We build thermo-chillers that temper the chucks of wafer tools.
We need an interlock circuit board for the electrical box. It must let the machine run only while its safety switches are closed, whatever the software does.

1. Volume: 2,000 a year.
2. It sits on four M3 standoffs at 140 x 85 mm, in a bay of 170 x 110 mm centred on them. Cables aside, nothing may stand more than 32 mm above the standoff tops.
3. It plugs into two socket strips on the controller below, for 0.64 mm square posts at 2.54 mm pitch: 2 x 20 and 2 x 13. Seen from above, their centres lie 99.8 and 30.7 mm right of the lower left standoff and 4 mm below it. Under the standoff tops, the mouths lie at 17 mm, contacts grip down to 22 mm and the sockets bottom at 24 mm. Each contact takes 2 N.
4. Existing cables: ribbon sockets to IEC 60603-13, 26 and 20 ways, 14.6 mm high; 4.2 mm pitch plugs of 14, 6, 4 and 2 ways; one 3.96 mm two-way plug. Ribbons must lock, and release without pulling the cable. The 14-way plug takes 60 N, with the board in place.
5. Supply: 24 V DC, limited to 2 A. Outputs: pump, compressor, heater and water valve, 0.1 A each. The 26-way ribbon takes another 0.2 A, protected.
6. An open level, temperature, pressure, leak or emergency-off switch cuts all outputs until a manual reset. Without flow, only the pump may run. One stuck contact must not stop the other interlocks from cutting off.
7. Running and ready signals to the host tool, potential-free.
8. Emergency-off or supply loss must trip the main breaker: 100 ohm coil, at least 15 V after 0.3 s.
9. Stocked 5 x 20 mm fuses, changed without tools, that open at the supply's limit.
10. Two hand-set options. The bare board must also suit a later ten-way panel ribbon.
11. Dry air, 5 to 50 °C, no fan.
12. The maker is an electronics shop that machine-solders from one side only. Its bought share is limited, so the connection to the controller is made in house.

---

**What has to be switched, and by what**

The outputs draw 4 x 0.1 = 0.4 A at 24 V. That is a small load, so the difficulty lies in the logic. Letting the controller read the switches and drive the outputs would need the fewest parts, but a software fault could then run the heater dry. Transistor switches would carry the current, but they tend to fail closed and give no potential-free signals. I use relays, with the safety contacts in the outputs' own supply lead.

The lead runs through two master relays in series, the level, temperature and pressure switches, the emergency-off button, a leak relay and an emergency-off relay. The end of this chain holds both masters in. Any break therefore drops them, and only the reset key brings them back. A contact that welds loses its own function, but the others still break the lead. With a single master, a weld there would lose the hold until reset, and the outputs could restart by themselves once the switch closes again.

The flow relay lies behind the pump's contact and feeds the other three outputs, so the pump can start before there is flow. Three relays take the controller's commands for pump, compressor and heater, and two give the running and ready signals. That makes ten: six with one make contact, one with two, and three with two changeovers for flow, leak and emergency-off.

**Ten relays and seven cables on one face**

The shop solders by machine from one side, so every machine-soldered part is through-hole and stands on the upper face. A second, smaller relay board would ease the layout but add another connection in the safety chain.

The outline is 150 x 100 mm. Nine relays stand in one row at 11 mm pitch. Their cases are 10 mm wide, so the row takes 8 x 11 + 10 = 98 mm and leaves 1 mm between cases. A tenth in the row would run into the capacitor, so the second master stands below it, in the free space right of the lower ribbon header. The stacking pins must come out at the lower edge. The 14-way and 6-way power headers go to the upper edge, the other plugs to the right, and the ribbons to the lower left.

The board is 1.6 mm FR-4 with copper on both sides. Its four mounting holes are 3.5 mm for M3, and one is plated for earth. Other holes follow the leads: a power header's tail of 1.07 x 0.8 mm measures 1.34 mm across its corners and gets a 1.6 mm hole. Ten holes for the later panel ribbon, with two for its fixings, are drilled and left empty, as are the lands of several other optional parts.

**Reaching sockets 17 mm below**

The posts must pass the 22 mm grip depth at full section and stop short of 24 mm. I let them stand 23.5 mm off the solder side. The points take up the last 0.74 mm, so full section reaches 22.8 mm.

One insulating bar at the board would leave 20.7 mm of post free. In 0.64 mm square brass, 1 N sideways would move the tip by L³/3EI = 1.9 mm, which is too loose for 66 tips to find their sockets. A solid block 16 mm deep would guide them, but with 0.5° of draft its holes would widen by 0.28 mm and lose their grip over most of the depth.

So each header has two thin bars of the same shape, the second 13.5 mm below the first. Only 7.2 mm of post then stands free, and the same 1 N moves the tip about 0.1 mm relative to the lower bar. That bar ends at 16.3 mm, 0.7 mm short of the socket mouths.

Both headers share one pin, 26.1 mm long. At 66 per board that is 132,000 a year, which suits cold forming from brass wire, with gold over nickel. The bars are injection-moulded in flame-retardant glass-filled nylon, one mould for each length. Moulding asks for draft outside and in the holes.

**Enough charge to trip the breaker**

With the supply gone, the board must drive 100 ohm from its own store. After a diode drop the store holds 23.3 V. With 10,000 µF the time constant is 1 s, so 23.3 x e^-0.3 = 17.3 V remains after 0.3 s. A capacitor 20% low still gives 16.0 V. One of 6,800 µF would give 15.0 V and leave nothing for tolerance.

The store fills through a surge-proof 33 ohm resistor and is ready in about 0.7 s. Through 1 kilohm it would need about 20 s, and emergency-off in that time might not trip the breaker. The resistor must open safely under the 23.3²/33 = 16 W of a shorted capacitor.

The can is 25 x 50 mm. Standing, it would break the 32 mm limit, so it lies down with its leads bent. A cable tie through two 3.2 mm holes carries its weight. The break contact of the emergency-off relay connects it to the trip coil.

**A fuse that a 2 A supply can blow**

The fused side carries 0.4 + 0.2 = 0.6 A, plus about 20 mA for sensing. A quick fuse to IEC 60127-2 must open at 2.1 times its rating. A 1 A fuse would need 2.1 A, more than the supply gives. A 0.8 A fuse needs 1.7 A, so I use that.

The holder is a bought type with a pull-out carrier. Tabs stand 0.8 mm beyond each end for the fingers, and two jaws with a 4.3 mm mouth hold the 5 mm glass, so the fuse comes out with the carrier.

**Bought connectors**

The cables fix the connector families, so I buy these headers. The four power headers all differ in number of ways. The ribbon headers have eject latches: shut, the hook sits 0.2 mm above a 14.6 mm socket; swung out 45°, the toe lifts the socket about 3.5 mm. A two-way slide switch sets the options.

**Order of assembly**

Relays, small parts, bought headers, switch and fuse holder go in first, for one solder wave and a wash. The capacitor is then laid down and soldered by hand.

The stacking headers come last, because the wave would tin their mating pins. Both bars are pressed on over the tails, so the mating tips pass through neither. The nearest pins of the two headers are 29.7 mm apart, which is no whole number of pitches, so both are soldered from the upper face in one jig that carries the controller's sockets and standoffs. After a second wash the tie and fuse follow, then a test that opens each interlock in turn, first with one master's contact bridged and then with the other's, and last the label.

**Check against the brief**

- **Volume:** to be tested. The 68 hand-soldered joints per board are the load on labour.
- **Bay:** met. One open ribbon latch overhangs the left edge by 4 mm, which makes 154 x 100 mm. Measured from the standoffs' centre, the farthest points are 79 mm sideways and 52.5 mm down, against 85 and 55 mm.
- **Height:** met by the parts modelled, 28.7 mm over the shut latches.
- **Controller sockets:** met on reach. Mating takes 66 x 2 = 132 N, so the board must be pressed close to the headers.
- **Cables:** the fits and the ribbon locks are met. Ribbon release is to be tested: the latches lift the socket 3.5 mm, which leaves it on the last 2.5 mm of its 6 mm posts. If the contacts still grip there, the headers need latches with a longer toe. Plugging in unaided is missed. Taken as a beam on its 140 mm span, the board bends about 5 mm under 60 N, so it must be propped from below. A 2.4 mm board would bend 1.5 mm, but would halve the 1.6 mm of tail that the bought headers leave for solder. I keep 1.6 mm. Before release, a pillar from the controller must prop the board beside this header; the buyer has to say where it may stand.
- **Interlocks and reset:** to be tested on every board. If one master relay welds, the switches still cut the outputs, and the other master keeps the hold until reset. The weld goes unnoticed, though, and if the other master welds too, the hold is lost. This stays open: before release, both masters must become relays with a force-guided break contact, wired to block the reset after a weld.
- **Host signals and options:** met for the option switch. The two signal relays are to be tested with the interlocks.
- **Breaker trip:** met with a new capacitor from about 0.7 s after switch-on, and with 17.3 V once fully charged, but missed before that. A supply loss in that time may not trip the breaker. Emergency-off still does, but up to 0.2 s late: the live supply can itself bring the coil to 23.3 x 100/133 = 17.5 V, but fills the store with a time constant of 0.25 s, so an empty one reaches 17.5 x (1 - e^-2) = 15.1 V after 0.5 s. To shorten both delays, the 33 ohm resistor must be lowered as far as the supply's 2 A allows; the buyer has yet to say how the machine is to be guarded in the time that remains. Switch-on must be tested for false trips. The trip coil must stay plugged in for 5 s after switching off, to empty the store. A capacitor 20% low that loses another 20% with age gives only 23.3 x e^-0.47 = 14.6 V, so its life at 50 °C must be worked out and a date set for replacing it.
- **Fuse:** met on rating. Changing it without tools is to be tested, as the tabs give the fingers only 0.8 mm at each end; should they slip, a carrier with longer tabs is needed. A dead short also pulls the supply down, so the breaker may trip first and the fuse blow when it is closed again. The relay coils lie ahead of the fuse and rely on the supply's limit.
- **Later panel ribbon:** met, by ten 1 mm holes at 2.54 mm pitch and two 2.7 mm fixing holes 28 mm apart.
- **Air at 50 °C:** to be tested. The board gives off about 2.8 W, mostly from the relay coils, and has no heat sink.
- **Made in house:** met for the pins and bars.

The model does not yet have the pillar. It shows the relays and small parts only by their holes, so their heights must still be checked against the 32 mm.

design.py (build123d, millimetres) builds the pieces and their assembly, and ends with product, the parts list, where each made piece names the folder of its shop programs.

FILE: design.py
"""Thermo-chiller interlock board: a through-hole relay board that stacks on the chiller's controller."""
from math import pi

from build123d import *

# Places are x, y from the board's lower left corner, seen from the component side.

BOARD_L, BOARD_W, BOARD_T = 150, 100, 1.6
MOUNT_D, EARTH_RING_D = 3.5, 6  # clearance for M3
MOUNTS = [(x, y) for x in (5, 145) for y in (10, 95)]  # the first has the earth ring
LABEL_AT, LABEL_W, LABEL_L, LABEL_R, LABEL_T = (140.7, 67.3), 12, 36, 1.5, 0.1
PITCH, POST, POST_TIP, POST_POINT, TAIL = 2.54, 0.64, 0.25, 0.8, 3.2

# Stacking headers with 0.64 square posts, each for a 2.54 mm socket strip of its own; the two share no grid. A header is (place, columns).
STACK_Y, STACK_REACH, STACK_TAIL = 6, 23.5, 2.6
BAR_T, BAR_FOOT, BAR_NOTCH, BAR_LEVELS = 2.4, 0.4, 0.5, (0, 13.5)
BAR_HOLE, BAR_FUNNEL, BAR_DRAFT = 0.62, 1.1, 0.5  # the hole narrows to 0.58 and grips the post
LONG_STACK, SHORT_STACK = (Pos(104.8, STACK_Y), 20), (Pos(35.7, STACK_Y), 13)

# Ribbon headers for IEC 60603-13 sockets with strain relief; lengths count from the outermost pin.
IO, HOST = (Pos(32.1, 46.2), 13), (Pos(32.6, 21.1), 10)
RIBBON_W, RIBBON_H, RIBBON_END, TOWER_H, RIB_T = 8.4, 13.8, 11, 17, 0.3
RIBBON_FLOOR, RIBBON_POST, LATCH_HEEL = 6.8, 6, 3.4
SOCKET_W, SOCKET_END, SOCKET_H, KEY_W = 6.4, 4, 14.8, 4.2  # room for a socket 14.6 high
PIVOT_OUT, PIVOT_Z, PIVOT_D = 5.9, 9, 1
LATCH_W, LATCH_PLAY, LATCH_SWING = 4, 0.2, 45

# Power headers of the 4.2 mm pitch family, with keyed cells and a latch ramp.
MACHINE, SUPPLY = (Pos(58.8, 88.9), 7), (Pos(91.8, 88.9), 3)
FLOW, LEAK = (Location((139.3, 21.7), -90), 2), (Location((139.3, 44.5), -90), 1)
POWER_PITCH, POWER_ROWS, POWER_W, POWER_H, POWER_END, POWER_POST = 4.2, 5.5, 9.6, 12.8, 0.6, 1.07
CELL, CELL_DEPTH = 3.7, 10

# Side-entry header of the 3.96 mm pitch family.
TRIP_AT, TRIP_PITCH, TRIP_POST, TRIP_Z, TRIP_REACH = (132.7, 33.9), 3.96, 1.14, 3.4, 14.9
WAFER_X, WAFER_T, WAFER_W, WAFER_H, TONGUE_W, TONGUE_L = 4.2, 3.2, 7.9, 6.2, 5.6, 9.4

# Holder for an IEC 60127 fuse, 5 x 20.
FUSE_AT, HOLDER_L, HOLDER_W, HOLDER_H, HOLDER_WALL = (23.9, 87.5), 24.4, 9.4, 17.5, 1
CARRIER_T, CARRIER_TAB, CARRIER_PLAY = 1.5, 4.6, 0.2
JAW_T, JAW_SLIT, JAW_MOUTH, JAW_DROP = 1, 0.8, 4.3, 3  # the carrier's jaws
FUSE_L, FUSE_D, CAP_D, CAP_L, FUSE_Z, HOLDER_FLOOR, CLIP_T, CLIP_W = 20, 5, 5.2, 5, 11.5, 5, 0.4, 4

# Hold-up capacitor: CAN_AT lies between its lead holes, and the can begins CAN_BACK from them.
CAN_AT, CAN_D, CAN_L, CAN_R, CAN_BACK, LEAD_PITCH, LEAD_D = (118, 69.3), 25, 50, 1.2, 6, 12.5, 1
BEAD_AT, BEAD_R, BEAD_DEPTH, VENT_D, VENT_T = 4.5, 2.5, 1, 19.5, 0.3
TIE_Y, TIE_SPAN, TIE_HOLE, TIE_W, TIE_T, TIE_HEAD = 27.8, 20, 3.2, 2.5, 1, (5.4, 4.7, 3.6)
TOOTH_PITCH, TOOTH_W, TOOTH_NOTCH = 0.8, 1.7, 0.3

SWITCH_AT, SWITCH_L, SWITCH_W, SWITCH_H = (5.8, 32.9), 6.2, 6, 3.4
SLIDER, SLIDER_TRAVEL = (1.8, 1.4, 1.2), 1.6

DIP_ROWS, WIDE_PITCH = 3 * PITCH, 1.5 * PITCH
RELAY_AT, RELAY_PITCH, RELAY_W, RELAY_L = (8.2, 57.1), 11, 10, 20  # RELAY_AT: between the first relay's coil pins
ONE_MAKE = {"A1": (-1, 0), "A2": (1, 0), "13": (1, 4), "14": (1, 7)}  # pin: side, pitches from the coil
TWO_MAKE = {**ONE_MAKE, "23": (-1, 4), "24": (-1, 7)}
CHANGEOVER = {"A1": (1, 0), "A2": (-1, 0), "11": (1, 3), "12": (1, 5), "14": (1, 7), "21": (-1, 3), "22": (-1, 5), "24": (-1, 7)}
RELAYS = [TWO_MAKE, ONE_MAKE, ONE_MAKE, CHANGEOVER, ONE_MAKE, ONE_MAKE, ONE_MAKE, CHANGEOVER, CHANGEOVER]  # the row
MASTER_2_AT = (73, 13)  # the second master relay, below the row; between its coil pins
OPTO_X, OPTO_Y = 64.7, 42.8
PANEL_AT, PANEL_SPAN, PANEL_HOLE = (122, 89.4), 28, 2.7  # empty place for a ten-pin ribbon header


def row(x, y, dx=0, dy=0, count=2):
    return [(x + n * dx, y + n * dy) for n in range(count)]


def pair(x, y, dx=0, dy=0):
    return row(x - dx / 2, y - dy / 2, dx, dy)


def span(columns, pitch=PITCH):
    return (columns - 1) * pitch


def numbered(points, place=Pos()):
    return {str(n): tuple((place * Pos(*point)).position)[:2] for n, point in enumerate(points, 1)}


def grid_pins(place, columns):
    return numbered([p for n in range(columns) for p in pair(span(columns) / 2 - n * PITCH, 0, dy=-PITCH)], place)


def power_pins(place, columns):
    starts = pair(span(columns, POWER_PITCH) / 2, 0, dy=POWER_ROWS)
    return numbered([p for start in starts for p in row(*start, dx=-POWER_PITCH, count=columns)], place)


def relay_pins(kind, x, y):
    return {pin: (x + side * DIP_ROWS / 2, y + up * PITCH) for pin, (side, up) in kind.items()}


# Plated holes. Reference: (drill, {pin: place}).
LANDS = {
    "J1": (1, grid_pins(*LONG_STACK)),
    "J2": (1, grid_pins(*SHORT_STACK)),
    "J3": (1.6, power_pins(*MACHINE)),
    "J4": (1, grid_pins(*IO)),
    "J6": (1, grid_pins(*HOST)),
    "J7": (1.6, power_pins(*SUPPLY)),
    "J8": (1.9, numbered(pair(*TRIP_AT, dy=TRIP_PITCH))),
    "J11": (1.6, power_pins(*FLOW)),
    "J12": (1.6, power_pins(*LEAK)),
    **{f"K{n + 1}": (1.1, relay_pins(kind, RELAY_AT[0] + n * RELAY_PITCH, RELAY_AT[1])) for n, kind in enumerate(RELAYS)},
    "K10": (1.1, relay_pins(ONE_MAKE, *MASTER_2_AT)),
    "F1": (1.3, numbered(pair(*FUSE_AT, dx=FUSE_L))),
    "SW1": (0.8, numbered(pair(DIP_ROWS / 2, 0, dy=PITCH) + pair(-DIP_ROWS / 2, 0, dy=-PITCH), Pos(*SWITCH_AT))),
    "U1": (0.8, numbered(row(90.6, 49.4, dy=-PITCH, count=7))),
    "U2": (0.8, numbered(row(OPTO_X, OPTO_Y, PITCH, count=4) + row(OPTO_X, OPTO_Y + DIP_ROWS, PITCH, count=4)[::-1])),
    "Q1": (0.8, numbered(row(85.3, 49.8, dx=-2, count=3))),
    **{ref: (0.8, numbered(row(*at, dx=5))) for ref, at in zip(("C1", "C3", "C2"), row(95.4, 34.1, dy=5.2, count=3))},
    **{ref: (0.8, numbered(pair(83.25, y, way * 2.5))) for ref, y, way in (("C4", 42.6, 1), ("C5", 35.6, -1))},
    "C6": (1.3, numbered(pair(*CAN_AT, dx=-LEAD_PITCH))),
    **{ref: (1.1, numbered(row(x, 32.8, dy=WIDE_PITCH))) for ref, x in (("D1", 29.5), ("D2", 25.7))},
    **{ref: (1.1, numbered(row(x, 74, dy=WIDE_PITCH))) for ref, x in (("D3", 119.1), ("D4", 124.3))},
    **{ref: (0.8, numbered(row(x, 52.2, dy=-PITCH))) for ref, x in (("TP1", 94.2), ("R2", 98.2), ("R3", 102.2))},
    **{ref: (0.8, numbered(row(OPTO_X + n * PITCH, 37.1, dy=PITCH))) for ref, n in (("R4", 0), ("R5", 2))},
    "R7": (1.1, numbered(row(110.8, 77.8, dx=WIDE_PITCH))),  # surge-proof 33 ohm that charges C6
    # Bare lands, like TP1, of parts that this version of the board leaves off:
    "TP2": (0.8, numbered([(0, PITCH), (PITCH, 0), (0, -PITCH)], Pos(137.3, 58.4))),  # trimmer
    "TP3": (1.3, numbered([(78.4, 85.8), (81.5, 93.2)])),  # varistor
    **{ref: (0.8, numbered(row(*at, dy=-2 * PITCH))) for ref, at in zip(("TP4", "TP5"), row(19.4, 38.3, -PITCH))},  # links
    "TP6": (0.8, numbered(row(5.3, 22.9, dy=-PITCH))),  # line termination
    "TP7": (1.3, numbered([(FUSE_L / 2 + 5, 0)], Pos(*FUSE_AT))),  # longer fuse holder
    "TP8": (1.1, numbered([(5.5, 45.9)])),  # probe pin on the return
    "TP9": (1, grid_pins(Location(PANEL_AT, 180), 5)),  # panel header
    "TP10": (1, numbered(row(136.3, 78.9, dy=-PITCH, count=5))),  # key header
    "TP11": (0.8, numbered([p for at in row(57.7, 5, dx=5.2, count=4) for p in pair(*at, dy=-5)])),  # filter capacitors
    "TP12": (1, numbered(pair(CAN_AT[0], TIE_Y, dx=28.2))),  # wire strap
}
BARE_HOLES = [(MOUNT_D, MOUNTS[1:]), (TIE_HOLE, pair(CAN_AT[0], TIE_Y, TIE_SPAN)), (PANEL_HOLE, pair(*PANEL_AT, PANEL_SPAN))]
UP = (Align.CENTER, Align.CENTER, Align.MIN)
DOWN = (Align.CENTER, Align.CENTER, Align.MAX)


def make_board():
    plated = [(drill, pins.values()) for drill, pins in LANDS.values()] + [(MOUNT_D, MOUNTS[:1])]
    with BuildPart() as board:
        with BuildSketch():
            Rectangle(BOARD_L, BOARD_W, align=Align.MIN)
            for drill, places in BARE_HOLES + plated:
                with Locations(*places):
                    Circle(drill / 2, mode=Mode.SUBTRACT)
        extrude(amount=BOARD_T)
    return board.part


def make_label():
    with BuildPart() as label:
        with BuildSketch():
            RectangleRounded(LABEL_W, LABEL_L, LABEL_R)
        extrude(amount=LABEL_T)
    return label.part


def point_flanks(length):
    """The cones at a post's ends as (radius, z), from the tip to just past the wire's corners."""
    tip, foot = POST_TIP / 2, 0.75 * POST
    return [(tip, 0), (foot, POST_POINT)], [(foot, length - POST_POINT), (tip, length)]


def make_post(length):
    """Square wire, pointed all round at both ends."""
    lower, upper = point_flanks(length)
    with BuildPart() as post:
        with BuildSketch(Plane.XZ):
            Polygon((0, 0), *lower, *upper, (0, length), align=None)
        revolve(axis=Axis.Z)
        Box(POST, POST, length, align=UP, mode=Mode.INTERSECT)
    return post.part


def make_stack_pin():
    return make_post(STACK_REACH + STACK_TAIL)


def make_stack_bar(columns):
    """The posts enter by the funnels below; the feet on top stand on the board."""
    with BuildPart() as bar:
        with BuildSketch(Plane.XY.offset(BAR_T)):
            Rectangle(columns * PITCH, 2 * PITCH)
            with GridLocations(PITCH, 2 * PITCH, columns + 1, 2):  # break-off notches
                Rectangle(BAR_NOTCH, BAR_NOTCH, rotation=45, mode=Mode.SUBTRACT)
        extrude(amount=-BAR_T, taper=2 * BAR_DRAFT)
        with Locations((0, 0, BAR_T)), GridLocations(PITCH, 0, columns - 1, 1):
            Box(1, 4.2, BAR_FOOT, align=UP)
        for width, depth, taper in ((BAR_HOLE, BAR_T, BAR_DRAFT), (BAR_FUNNEL, 0.5, 30)):
            with BuildSketch(), GridLocations(PITCH, PITCH, columns, 2):
                Rectangle(width, width)
            extrude(amount=depth, taper=taper, mode=Mode.SUBTRACT)
    return bar.part


def make_ribbon_header(columns):
    pivot, end = span(columns) / 2 + PIVOT_OUT, span(columns) / 2 + RIBBON_END
    with BuildPart() as header:
        with BuildSketch(Plane.XZ):  # one half, with its latch tower
            Polygon((0, 0), (end, 0), (end, 7), (pivot + 1.6, TOWER_H), (pivot - 1.8, TOWER_H), (pivot - 3, RIBBON_H), (0, RIBBON_H), align=None)
        extrude(amount=RIBBON_W / 2, both=True)
        with Locations((pivot, 0)):  # rib and screw boss
            Box(2, RIBBON_W + 2 * RIB_T, TOWER_H + 0.5, align=UP)
            Box(3.8, RIBBON_W + 2 * RIB_T, 6, align=UP)
        with BuildSketch(Plane.XZ):  # latch slot: its floor stops the shut latch, its ramp the open one
            with Locations((pivot, PIVOT_Z - LATCH_HEEL)):
                Polygon((-5.4, 0), (0, 0), (6, 6), (6, 13), (-5.4, 13), align=None)
        extrude(amount=(LATCH_W + LATCH_PLAY) / 2, both=True, mode=Mode.SUBTRACT)
        with BuildSketch(Plane.XZ):
            with Locations((pivot, PIVOT_Z)):
                Circle(PIVOT_D / 2)
            with Locations((pivot, 3)):
                Circle(1.3)
        extrude(amount=RIBBON_W, both=True, mode=Mode.SUBTRACT)
        mirror(about=Plane.YZ)
        with Locations((0, 0, RIBBON_FLOOR)):
            Box(span(columns) + 2 * SOCKET_END, SOCKET_W, TOWER_H, align=UP, mode=Mode.SUBTRACT)
        with Locations((0, RIBBON_W / 2, RIBBON_FLOOR)):
            Box(KEY_W, RIBBON_W, TOWER_H, align=UP, mode=Mode.SUBTRACT)
        with Locations((0, -RIBBON_W / 2)):  # centre rib
            Box(0.7, 2 * RIB_T, RIBBON_H, align=UP)
        with GridLocations(0, RIBBON_W, 1, 2):  # the base is cored from both sides
            Box(columns * PITCH, 1.6, 4.8, align=UP, mode=Mode.SUBTRACT)
        with GridLocations(PITCH, RIBBON_W, columns, 2):
            Box(0.8, 4, 4.4, align=UP, mode=Mode.SUBTRACT)
        with GridLocations(PITCH, PITCH, columns, 2):
            Box(POST, POST, RIBBON_FLOOR, align=UP, mode=Mode.SUBTRACT)
    return header.part


def make_ribbon_pins(columns):
    post = make_post(TAIL + RIBBON_FLOOR + RIBBON_POST)
    with BuildPart() as pins:
        with Locations((0, 0, -TAIL)), GridLocations(PITCH, PITCH, columns, 2):
            add(post)
    return pins.part


def make_latch():
    """Shut, about its pivot: the toe lies under the socket, the hook over it."""
    toe = RIBBON_FLOOR - PIVOT_Z
    head = [(x, toe + SOCKET_H + z) for x, z in ((1.7, -1), (4.3, 4.2), (2.8, 5.5), (-3.4, 0.7), (-3.4, 0), (-1.5, 0))]
    with BuildPart() as latch:
        with BuildSketch(Plane.XZ) as side:
            Polygon((-4, -LATCH_HEEL), (0, -LATCH_HEEL), (1.7, -1.7), (2.4, 0), (2.4, 3.3), (1.7, 7), *head, (-1.5, toe), (-4, toe), align=None)
            thumb = side.edges().filter_by(lambda edge: edge.length > 5).sort_by(Axis.Y)[-1]
            with Locations(*[thumb @ (n / 10) for n in range(1, 10)]):  # grip
                Circle(0.2, mode=Mode.SUBTRACT)
            Circle(PIVOT_D / 2, mode=Mode.SUBTRACT)
        extrude(amount=LATCH_W / 2, both=True)
        with Locations((0, 0, 8.5)), GridLocations(0, LATCH_W, 1, 2):  # dimples in the flanks
            Cylinder(1, 0.4, rotation=(90, 0, 0), mode=Mode.SUBTRACT)
    return latch.part


def make_pivot():
    with BuildPart() as pivot:
        Cylinder(PIVOT_D / 2, RIBBON_W, rotation=(90, 0, 0))
    return pivot.part


def make_power_pins(columns):
    """Square posts in the cells, with thinner tails on wider rows."""
    floor = POWER_H - CELL_DEPTH
    with BuildPart() as pins:
        with Locations((0, 0, floor / 2)):
            with GridLocations(POWER_PITCH, POWER_PITCH, columns, 2):
                Box(POWER_POST, POWER_POST, CELL_DEPTH - 1, align=UP)
            with GridLocations(POWER_PITCH, POWER_ROWS, columns, 2):
                Box(POWER_POST, 0.8, floor / 2 + TAIL, align=DOWN)
            with GridLocations(POWER_PITCH, (POWER_PITCH + POWER_ROWS) / 2, columns, 2):  # the crank between them
                Box(POWER_POST, POWER_POST, POWER_POST)
        chamfer(pins.edges().group_by(Axis.Z)[-1], POWER_POST / 4)
    return pins.part


def make_power_header(columns):
    length = columns * POWER_PITCH + 2 * POWER_END
    pins = make_power_pins(columns)
    with BuildSketch() as square:
        Rectangle(CELL, CELL)
    with BuildSketch() as keyed:
        Rectangle(CELL, CELL)
        chamfer(keyed.vertices().group_by(Axis.Y)[0], CELL / 4)
    with BuildPart() as header:
        Box(length, POWER_W, POWER_H, align=UP)
        with BuildSketch(Plane.XY.offset(POWER_H)):
            for tier, start in enumerate(pair(span(columns, POWER_PITCH) / 2, 0, dy=POWER_PITCH)):
                for n, at in enumerate(row(*start, dx=-POWER_PITCH, count=columns), 1):
                    with Locations(at):
                        add(keyed.sketch if (n // 2 + tier) % 2 else square.sketch)
        extrude(amount=-CELL_DEPTH, mode=Mode.SUBTRACT)
        with BuildSketch(Plane.YZ):  # ramp for the plug's latch
            with Locations((POWER_W / 2, POWER_H)):
                Polygon((0, -1), (0, -4.4), (1.4, -4.4), (1.4, -3.6), align=None)
        extrude(amount=1.7, both=True)
        with Locations((length / 2, -POWER_PITCH / 2)):  # rib beside pin 1
            Cylinder(0.5, POWER_H, align=UP)
        with GridLocations(POWER_PITCH, 0, columns, 1):  # wash gaps between the feet
            Box(2.6, POWER_W, 0.5, align=UP, mode=Mode.SUBTRACT)
        add(pins, mode=Mode.SUBTRACT)
    return header.part


def make_trip_pins():
    with BuildPart() as pins:
        with BuildSketch(Plane.XZ.offset(TRIP_PITCH / 2)):
            with BuildLine():
                FilletPolyline((0, -TAIL), (0, TRIP_Z), (TRIP_REACH, TRIP_Z), radius=TRIP_POST)
            trace(line_width=TRIP_POST)
        extrude(amount=TRIP_POST / 2, both=True)
        chamfer(pins.edges().group_by(Axis.X)[-1], TRIP_POST / 4)
        mirror(about=Plane.XZ)
    return pins.part


def make_trip_header():
    pins = make_trip_pins()
    with BuildPart() as header:
        with Locations((WAFER_X + WAFER_T / 2, 0)):
            Box(WAFER_T, WAFER_W, WAFER_H, align=UP)
        with BuildSketch(Plane.XZ):  # tongue with the ramp for the plug's latch
            with Locations((WAFER_X, WAFER_H)):
                Polygon((0, 0), (TONGUE_L, 0), (TONGUE_L, 1), (TONGUE_L - 2, 2.3), (TONGUE_L - 2, 1.5), (0, 1.5), align=None)
        extrude(amount=TONGUE_W / 2, both=True)
        add(pins, mode=Mode.SUBTRACT)
    return header.part


def make_fuse_clip():
    jaw = CAP_D / 2 - 0.1  # the sprung jaws stand a little closer than the fuse's cap
    with BuildPart() as clip:
        with BuildSketch(Plane.YZ.offset((FUSE_L + CLIP_T) / 2)):
            for wall, mode in ((CLIP_T, Mode.ADD), (0, Mode.SUBTRACT)):
                with Locations((0, FUSE_Z)):
                    Circle(jaw + wall, mode=mode)
                with Locations((0, HOLDER_FLOOR + CLIP_T - wall)):
                    Rectangle(4.4 + 2 * wall, FUSE_Z - HOLDER_FLOOR + jaw, align=(Align.CENTER, Align.MIN), mode=mode)
        extrude(amount=-CLIP_W)
        with Locations((FUSE_L / 2, 0, -TAIL)):
            Box(CLIP_T, 1.1, TAIL + HOLDER_FLOOR, align=UP)
    return clip.part


def make_fuse_holder():
    clip = make_fuse_clip()
    with BuildPart() as holder:
        Box(HOLDER_L, HOLDER_W, HOLDER_H, align=UP)
        fillet(holder.edges().filter_by(Axis.Z), 0.5)
        with Locations((0, 0, HOLDER_H)):
            Box(HOLDER_L - 2 * HOLDER_WALL, HOLDER_W - 2 * HOLDER_WALL, HOLDER_H - HOLDER_FLOOR, align=DOWN, mode=Mode.SUBTRACT)
            Box(HOLDER_L, CARRIER_TAB + CARRIER_PLAY, CARRIER_T, align=DOWN, mode=Mode.SUBTRACT)
        with BuildSketch(Plane.XZ):  # prying notches
            with Locations((0, HOLDER_H)):
                SlotOverall(10, 3, rotation=90)
        extrude(amount=HOLDER_W, both=True, mode=Mode.SUBTRACT)
        with PolarLocations(0, 2):
            add(clip, mode=Mode.SUBTRACT)
    return holder.part


def make_fuse_carrier():
    """Its saddle lies between the fuse's caps, and two jaws snap round the glass; in the holder, the walls keep them shut."""
    inset = 2 * HOLDER_WALL + CARRIER_PLAY
    width = HOLDER_W - inset
    with BuildPart() as carrier:
        with BuildSketch(Plane.YZ.shift_origin((0, 0, FUSE_Z))):  # saddle
            with Locations((0, -JAW_DROP)):
                Rectangle(width, HOLDER_H - FUSE_Z + JAW_DROP, align=(Align.CENTER, Align.MIN))
                Trapezoid(width - JAW_T, JAW_DROP, 60, align=(Align.CENTER, Align.MIN), mode=Mode.SUBTRACT)
                Rectangle(JAW_MOUTH, 2 * JAW_DROP, mode=Mode.SUBTRACT)
            Circle(FUSE_D / 2, mode=Mode.SUBTRACT)
            with GridLocations(width - 2 * JAW_T - JAW_SLIT, 0, 2, 1):
                Rectangle(JAW_SLIT, HOLDER_H, align=(Align.CENTER, Align.MIN), mode=Mode.SUBTRACT)
        extrude(amount=FUSE_L / 2 - CAP_L - CARRIER_PLAY, both=True)
        with Locations((0, 0, HOLDER_H)):
            Box(HOLDER_L - inset, width, CARRIER_T, align=DOWN)
            Box(HOLDER_L + 1.6, CARRIER_TAB, CARRIER_T, align=DOWN)
            Box(6.4, HOLDER_W, 0.15, align=DOWN, mode=Mode.SUBTRACT)  # field round the window
        with BuildSketch(Plane.XY.offset(HOLDER_H)):  # window onto the fuse wire
            SlotOverall(5.2, 2.4)
        extrude(amount=FUSE_Z - HOLDER_H, mode=Mode.SUBTRACT)
    return carrier.part


def make_fuse():
    with BuildPart() as fuse:
        Cylinder(FUSE_D / 2, FUSE_L, rotation=(0, 90, 0))
        with GridLocations(FUSE_L - CAP_L, 0, 2, 1):
            Cylinder(CAP_D / 2, CAP_L, rotation=(0, 90, 0))
    return fuse.part


def make_capacitor():
    """The sleeved and beaded can, lying along -y."""
    with BuildPart() as capacitor:
        with BuildSketch(Plane.XY.offset(CAN_D / 2)) as half:
            with Locations((0, -CAN_BACK)):
                Rectangle(CAN_D / 2, CAN_L, align=(Align.MIN, Align.MAX))
            fillet(half.vertices().group_by(Axis.X)[-1], CAN_R)
            with Locations((CAN_D / 2 + BEAD_R - BEAD_DEPTH, -CAN_BACK - BEAD_AT)):
                Circle(BEAD_R, mode=Mode.SUBTRACT)
            with Locations((0, -CAN_BACK - CAN_L)):
                Rectangle(VENT_D, 4 * VENT_T, mode=Mode.SUBTRACT)
        revolve(axis=Axis((0, 0, CAN_D / 2), (0, 1, 0)))
    return capacitor.part


def make_capacitor_vent():
    """The can's bare, scored end."""
    with BuildPart() as vent:
        Cylinder(VENT_D / 2, VENT_T, align=DOWN)
        with PolarLocations(0, 2, 45, 180):
            Box(0.75 * VENT_D, VENT_T, VENT_T, mode=Mode.SUBTRACT)
    return vent.part


def make_capacitor_lead():
    with BuildPart() as lead:
        with BuildLine(Plane.YZ):
            FilletPolyline((0, -TAIL), (0, CAN_D / 2), (-CAN_BACK, CAN_D / 2), radius=2 * LEAD_D)
        with BuildSketch(Plane.XY.offset(-TAIL)):
            Circle(LEAD_D / 2)
        sweep()
    return lead.part


def make_cable_tie():
    """Drawn tight round the capacitor and through the board, its tail cut flush with the head."""
    with BuildSketch() as loop:  # a closed band without its pawl, toothed only over the can and under the board
        with Locations((0, CAN_D / 2)):
            Circle(CAN_D / 2)
        Rectangle(TIE_SPAN - TIE_T, 2 * BOARD_T + 0.2)
        make_hull()
    with BuildPart() as tie:
        with BuildSketch(Plane.XZ):
            add(loop.sketch)
            offset(amount=TIE_T)
            add(loop.sketch, mode=Mode.SUBTRACT)
        extrude(amount=TIE_W / 2, both=True)
        with BuildSketch(Plane.XZ):  # ratchet teeth
            with Locations((0, tie.part.bounding_box().min.Z)), GridLocations(TOOTH_PITCH, 0, int(TIE_SPAN / TOOTH_PITCH) - 2, 1):
                Rectangle(TOOTH_NOTCH, TOOTH_NOTCH, rotation=45)
            with Locations((0, CAN_D / 2)), PolarLocations(CAN_D / 2 + TIE_T, int(pi * CAN_D / 2 / TOOTH_PITCH), 0, 180, endpoint=True):
                Rectangle(TOOTH_NOTCH, TOOTH_NOTCH, rotation=45)
        extrude(amount=TOOTH_W / 2, both=True, mode=Mode.SUBTRACT)
        with BuildSketch(Plane(((TIE_SPAN - TIE_T) / 2, 0, -BOARD_T))):
            RectangleRounded(*TIE_HEAD[:2], 1.2)
        extrude(amount=-TIE_HEAD[2])
        fillet(tie.edges().group_by(Axis.Z)[0], 0.5)
    return tie.part


def make_switch_legs():
    with BuildPart() as legs:
        with BuildSketch(Plane.XZ.offset(PITCH / 2), Plane.XZ.offset(-PITCH / 2)):
            with BuildLine():
                FilletPolyline((SWITCH_L / 2, SWITCH_H / 2), (DIP_ROWS / 2, SWITCH_H / 2), (DIP_ROWS / 2, -TAIL - 1), radius=0.4)
            trace(line_width=0.25)
        extrude(amount=0.3, both=True)
        mirror(about=Plane.YZ)
    return legs.part


def make_switch():
    length, width, height = SLIDER
    with BuildPart() as switch:
        Box(SWITCH_L, SWITCH_W, SWITCH_H, align=UP)
        chamfer(switch.edges().group_by(Axis.Z)[-1], 0.2)
        with Locations((0, 0, SWITCH_H)), GridLocations(0, PITCH, 1, 2):
            Box(length + SLIDER_TRAVEL, width + 0.1, height, align=DOWN, mode=Mode.SUBTRACT)
    return switch.part


def make_slider():
    with BuildPart() as slider:
        Box(*SLIDER, align=DOWN)
        Box(0.8, SLIDER[1], 0.5, align=UP)
    return slider.part


if __name__ == "__main__":
    UPRIGHT = Plane((BOARD_L / 2, 0, 0), x_dir=(-1, 0, 0), z_dir=(0, 1, 0)).location  # the solder side faces -y
    TOP = UPRIGHT * Pos(Z=BOARD_T)
    holder, can, switch, trip = (TOP * Pos(*at) for at in (FUSE_AT, CAN_AT, SWITCH_AT, TRIP_AT))
    long_stack, short_stack = (UPRIGHT * place * Pos(Z=-BAR_T - BAR_FOOT) for place, _ in (LONG_STACK, SHORT_STACK))
    posts = [(name, at) for name, header in (("Long", LONG_STACK), ("Short", SHORT_STACK)) for at in grid_pins(*header).values()]
    pivots = {name: [TOP * place * Rot(Z=turn) * Pos(span(columns) / 2 + PIVOT_OUT, 0, PIVOT_Z) for turn in (0, 180)]
              for name, (place, columns) in (("IO", IO), ("Host", HOST))}
    opened = {"IO": (LATCH_SWING, 0), "Host": (LATCH_SWING, LATCH_SWING)}
    sliders = [switch * Pos(*at, SWITCH_H) for at in pair(-SLIDER_TRAVEL / 2, 0, dy=PITCH)]
    latch, pivot, stack_pin = make_latch(), make_pivot(), make_stack_pin()

    assembly = Compound(children=[
        UPRIGHT * make_board(),  # Board-1
        TOP * Pos(*LABEL_AT) * make_label(),  # Label-1
        *[UPRIGHT * Pos(*at, -STACK_REACH) * stack_pin for _, at in posts],  # Stack pin
        *[long_stack * Pos(Z=-z) * make_stack_bar(LONG_STACK[1]) for z in BAR_LEVELS],  # Long bar
        *[short_stack * Pos(Z=-z) * make_stack_bar(SHORT_STACK[1]) for z in BAR_LEVELS],  # Short bar
        TOP * IO[0] * make_ribbon_header(IO[1]),  # IO header-1
        TOP * IO[0] * make_ribbon_pins(IO[1]),  # IO pins-1
        *[place * pivot for place in pivots["IO"]],  # IO pivot
        *[place * Rot(Y=angle) * latch for place, angle in zip(pivots["IO"], opened["IO"])],  # IO latch
        TOP * HOST[0] * make_ribbon_header(HOST[1]),  # Host header-1
        TOP * HOST[0] * make_ribbon_pins(HOST[1]),  # Host pins-1
        *[place * pivot for place in pivots["Host"]],  # Host pivot
        *[place * Rot(Y=angle) * latch for place, angle in zip(pivots["Host"], opened["Host"])],  # Host latch
        TOP * MACHINE[0] * make_power_header(MACHINE[1]),  # Machine header-1
        TOP * MACHINE[0] * make_power_pins(MACHINE[1]),  # Machine pins-1
        TOP * SUPPLY[0] * make_power_header(SUPPLY[1]),  # Supply header-1
        TOP * SUPPLY[0] * make_power_pins(SUPPLY[1]),  # Supply pins-1
        TOP * FLOW[0] * make_power_header(FLOW[1]),  # Flow header-1
        TOP * FLOW[0] * make_power_pins(FLOW[1]),  # Flow pins-1
        TOP * LEAK[0] * make_power_header(LEAK[1]),  # Leak header-1
        TOP * LEAK[0] * make_power_pins(LEAK[1]),  # Leak pins-1
        trip * make_trip_header(),  # Trip header-1
        trip * make_trip_pins(),  # Trip pins-1
        holder * make_fuse_holder(),  # Fuse holder-1
        *[holder * Rot(Z=turn) * make_fuse_clip() for turn in (0, 180)],  # Fuse clip
        holder * make_fuse_carrier(),  # Fuse carrier-1
        holder * Pos(Z=FUSE_Z) * make_fuse(),  # Fuse-1
        can * make_capacitor(),  # Capacitor-1
        can * Location((0, VENT_T - CAN_BACK - CAN_L, CAN_D / 2), (90, 0, 0)) * make_capacitor_vent(),  # Capacitor vent-1
        *[can * Pos(*at) * make_capacitor_lead() for at in pair(0, 0, LEAD_PITCH)],  # Capacitor lead
        TOP * Pos(CAN_AT[0], TIE_Y) * make_cable_tie(),  # Cable tie-1
        switch * make_switch(),  # Switch-1
        switch * make_switch_legs(),  # Switch legs-1
        *[place * make_slider() for place in sliders],  # Slider
    ])

    BLACK = {"material": "PBT-GF30 V0", "finish": "black plastic"}
    NYLON = {"material": "PA6 V0", "finish": "#e6dfc6 plastic"}
    WHITE = {"material": "PBT-GF30 V0", "finish": "#f0eee4 plastic"}
    GILT, TINNED = ({"material": "brass C260", "finish": finish} for finish in ("gold", "tin"))
    STEEL = {"material": "stainless steel 304", "finish": "stainless steel"}
    # Units that are soldered in, in the order of fitting: (name, [(piece, copies, kind)]); the first piece takes the solder.
    units = [
        ("DIP slide switch, 2-way, 24 V 25 mA",
         [("Switch legs", 1, GILT), ("Switch", 1, BLACK), ("Slider", 2, {**NYLON, "finish": "#d9783c plastic"})]),
        ("side-entry header, 2-way, 3.96 mm pitch, 10 A", [("Trip pins", 1, TINNED), ("Trip header", 1, NYLON)]),
        *[(f"power header 2x{columns}, 4.2 mm pitch, upright, 9 A", [(f"{name} pins", 1, TINNED), (f"{name} header", 1, NYLON)])
          for name, (_, columns) in (("Machine", MACHINE), ("Supply", SUPPLY), ("Flow", FLOW), ("Leak", LEAK))],
        *[(f"ribbon header 2x{columns} with eject latches, IEC 60603-13, 1 A",
           [(f"{name} pins", 1, GILT), (f"{name} header", 1, BLACK), (f"{name} pivot", 2, STEEL), (f"{name} latch", 2, BLACK)])
          for name, (_, columns) in (("IO", IO), ("Host", HOST))],
        ("board fuse holder 5 x 20 with carrier, 250 V 6.3 A",
         [("Fuse clip", 2, {"material": "phosphor bronze", "finish": "tin", "flexible": True}), ("Fuse holder", 1, WHITE)]),
        ("electrolytic capacitor 10000 uF 35 V, 25 x 50, leads bent",
         [("Capacitor lead", 2, {"material": "copper", "finish": "tin"}), ("Capacitor", 1, {"finish": "black plastic", "grams": 35}),
          ("Capacitor vent", 1, {"material": "aluminium 1050-H14", "finish": "aluminium"})]),  # the can's own end
    ]
    soldered = {piece: {"bought": unit, **kind} for unit, parts in units for piece, _, kind in parts}
    stacks = {name: [f"Stack pin-{n}" for n, (owner, _) in enumerate(posts, 1) if owner == name] for name in ("Long", "Short")}
    latches = [(f"{name} latch {n}", name, n, place, angle) for name in pivots for n, place, angle in zip((1, 2), pivots[name], opened[name])]

    product = {
        "name": "Thermo-chiller interlock board",
        "yearly": 2000,
        "part_of": "thermo-chiller",
        "stands": False,
        "mounted": ["Board-1"],  # by its corner holes only, on four M3 standoffs of the chiller
        "pieces": {
            "Board": {"folder": "board", "material": "FR4", "finish": "green"},
            "Label": {"bought": "self-adhesive polyester label 12 x 36, from the roll", "material": "PET", "finish": "white plastic"},
            "Stack pin": {"folder": "stack_pin", **GILT},
            **{f"{name} bar": {"folder": f"{name.lower()}_bar", "material": "PA6-GF30 V0", "finish": "black plastic"} for name in stacks},
            **soldered,
            "Fuse carrier": {**soldered["Fuse holder"], "material": NYLON["material"]},
            "Fuse": {"bought": "cartridge fuse 5 x 20, IEC 60127-2, F 0.8 A 250 V", "material": "glass", "finish": "nickel", "grams": 1},
            "Cable tie": {"bought": "cable tie 2.5 x 160, nylon, 80 N", "material": "pa66", "finish": "#ece9d2 plastic", "flexible": True},
        },
        "bodies": {
            "board": ["Board-1"],
            **{body: [f"{name} latch-{n}"] for body, name, n, _, _ in latches},
            **{f"option {n}": [f"Slider-{n}"] for n in (1, 2)},
            "carrier": ["Fuse carrier-1", "Fuse-1"],
        },
        "joins": [
            *[[f"{piece}-{n + 1}", "Board-1", "solder"] for _, ((piece, copies, _), *_) in units for n in range(copies)],
            *[[pin, other, join] for name, pins in stacks.items() for pin in pins
              for other, join in ((f"{name} bar-1", "press"), (f"{name} bar-2", "press"), ("Board-1", "solder"))],
            ["Fuse-1", "Fuse carrier-1", "snap"],
            ["Cable tie-1", "Capacitor-1", "tie"],  # locked by its ratchet, it straps the can to the board
            ["Label-1", "Board-1", "glue"],  # the film's own adhesive
        ],
        "joints": [
            *[{"name": body, "type": "hinge", "on": "board", "moves": body, "at": place.position, "axis": place.y_axis.direction,
               "range": [-angle, LATCH_SWING - angle], "holds_by": [f"{name} pivot-{n}", f"{name} latch-{n}"]}
              for body, name, n, place, angle in latches],
            *[{"name": f"option {n}", "type": "slide", "on": "board", "moves": f"option {n}", "at": place.position,
               "axis": place.x_axis.direction, "range": [0, SLIDER_TRAVEL], "holds_by": ["Switch-1", f"Slider-{n}"]}
              for n, place in enumerate(sliders, 1)],
            {"name": "carrier", "type": "slide", "on": "board", "moves": "carrier", "at": (holder * Pos(Z=FUSE_Z)).position,
             "axis": [0, 1, 0], "range": [0, HOLDER_H], "comes_out": True, "holds_by": ["Fuse clip-1", "Fuse-1"]},
        ],
        "stops": [
            *[{"joint": body, "at": end - angle, "between": [f"{name} latch-{n}", f"{name} header-1"]}
              for body, name, n, _, angle in latches for end in (0, LATCH_SWING)],
            *[{"joint": f"option {n}", "at": end, "between": [f"Slider-{n}", "Switch-1"]} for n in (1, 2) for end in (0, SLIDER_TRAVEL)],
            {"joint": "carrier", "at": 0, "between": ["Fuse carrier-1", "Fuse holder-1"]},
        ],
        "bends": [[f"Fuse clip-{n}", "Fuse-1"] for n in (1, 2)],
        "order": [
            {"put": ["Board-1"]},  # with its relays and small parts, which share one solder wave with the headers
            *[{"put": [f"{piece}-{n + 1}" for piece, copies, _ in parts for n in range(copies)], "from": [0, 1, 0], "travel": 35}
              for _, parts in units],
            # Both bars are pressed on over the tails, to the stops of a fixture, so that the mating tips pass through neither
            *[{"group": name, "steps": [{"put": [f"{name} bar-2"]}, {"put": pins, "from": [0, -1, 0], "travel": 30},
                                        {"put": [f"{name} bar-1"], "from": [0, 1, 0], "travel": 30}]} for name, pins in stacks.items()],
            # The stacking headers are soldered last, both in one jig that has the controller's sockets and standoffs
            *[{"put": [f"@{name}"], "from": [0, -1, 0], "travel": 30} for name in stacks],
            {"put": ["Cable tie-1"], "in_place": "threaded"},
            {"group": "fuse", "steps": [{"put": ["Fuse carrier-1"]}, {"put": ["Fuse-1"], "from": [0, -1, 0], "travel": 30}]},
            {"put": ["@fuse"], "from": [0, 1, 0], "travel": 30},
            {"put": ["Label-1"], "from": [0, 1, 0], "travel": 30},
        ],
        "show": [
            {"move": {body: -angle for body, *_, angle in latches}, "seconds": 1.2},
            {"move": {"option 1": SLIDER_TRAVEL, "option 2": SLIDER_TRAVEL}, "seconds": 0.8},
            {"move": {"carrier": HOLDER_H}, "seconds": 1.4},
            {"move": {"carrier": 0, "option 1": 0, "option 2": 0}, "seconds": 1.4},
            {"move": {body: LATCH_SWING - angle for body, *_, angle in latches}, "seconds": 1.2},
        ],
        "spec": {
            "volts": 24, "watts": 2.8, "range_c": [5, 50], "grams": 159, "size": [BOARD_L, 52, BOARD_W],
            "loads": [{"on": "Machine header-1", "newtons": 60, "way": [0, -1, 0]},  # its plug going in
                      {"on": "Stack pin-1", "newtons": 2, "way": [0, 1, 0]},  # one socket contact going on, and all of a strip
                      *[{"on": f"{name} bar-1", "newtons": 2 * len(pins), "way": [0, 1, 0]} for name, pins in stacks.items()]],
            "mates": [
                ["Board-1", "M3 holes 140 x 85"],
                *[[f"{name} bar-2", "2.54 mm socket strip"] for name in stacks],  # on the pins beyond this bar
                *[[f"{name} header-1", "IEC 60603-13 ribbon socket"] for name in pivots],
                *[[f"{name} header-1", "4.2 mm power plug"] for name in ("Machine", "Supply", "Flow", "Leak")],
                ["Trip header-1", "3.96 mm plug"],
            ],
        },
    }
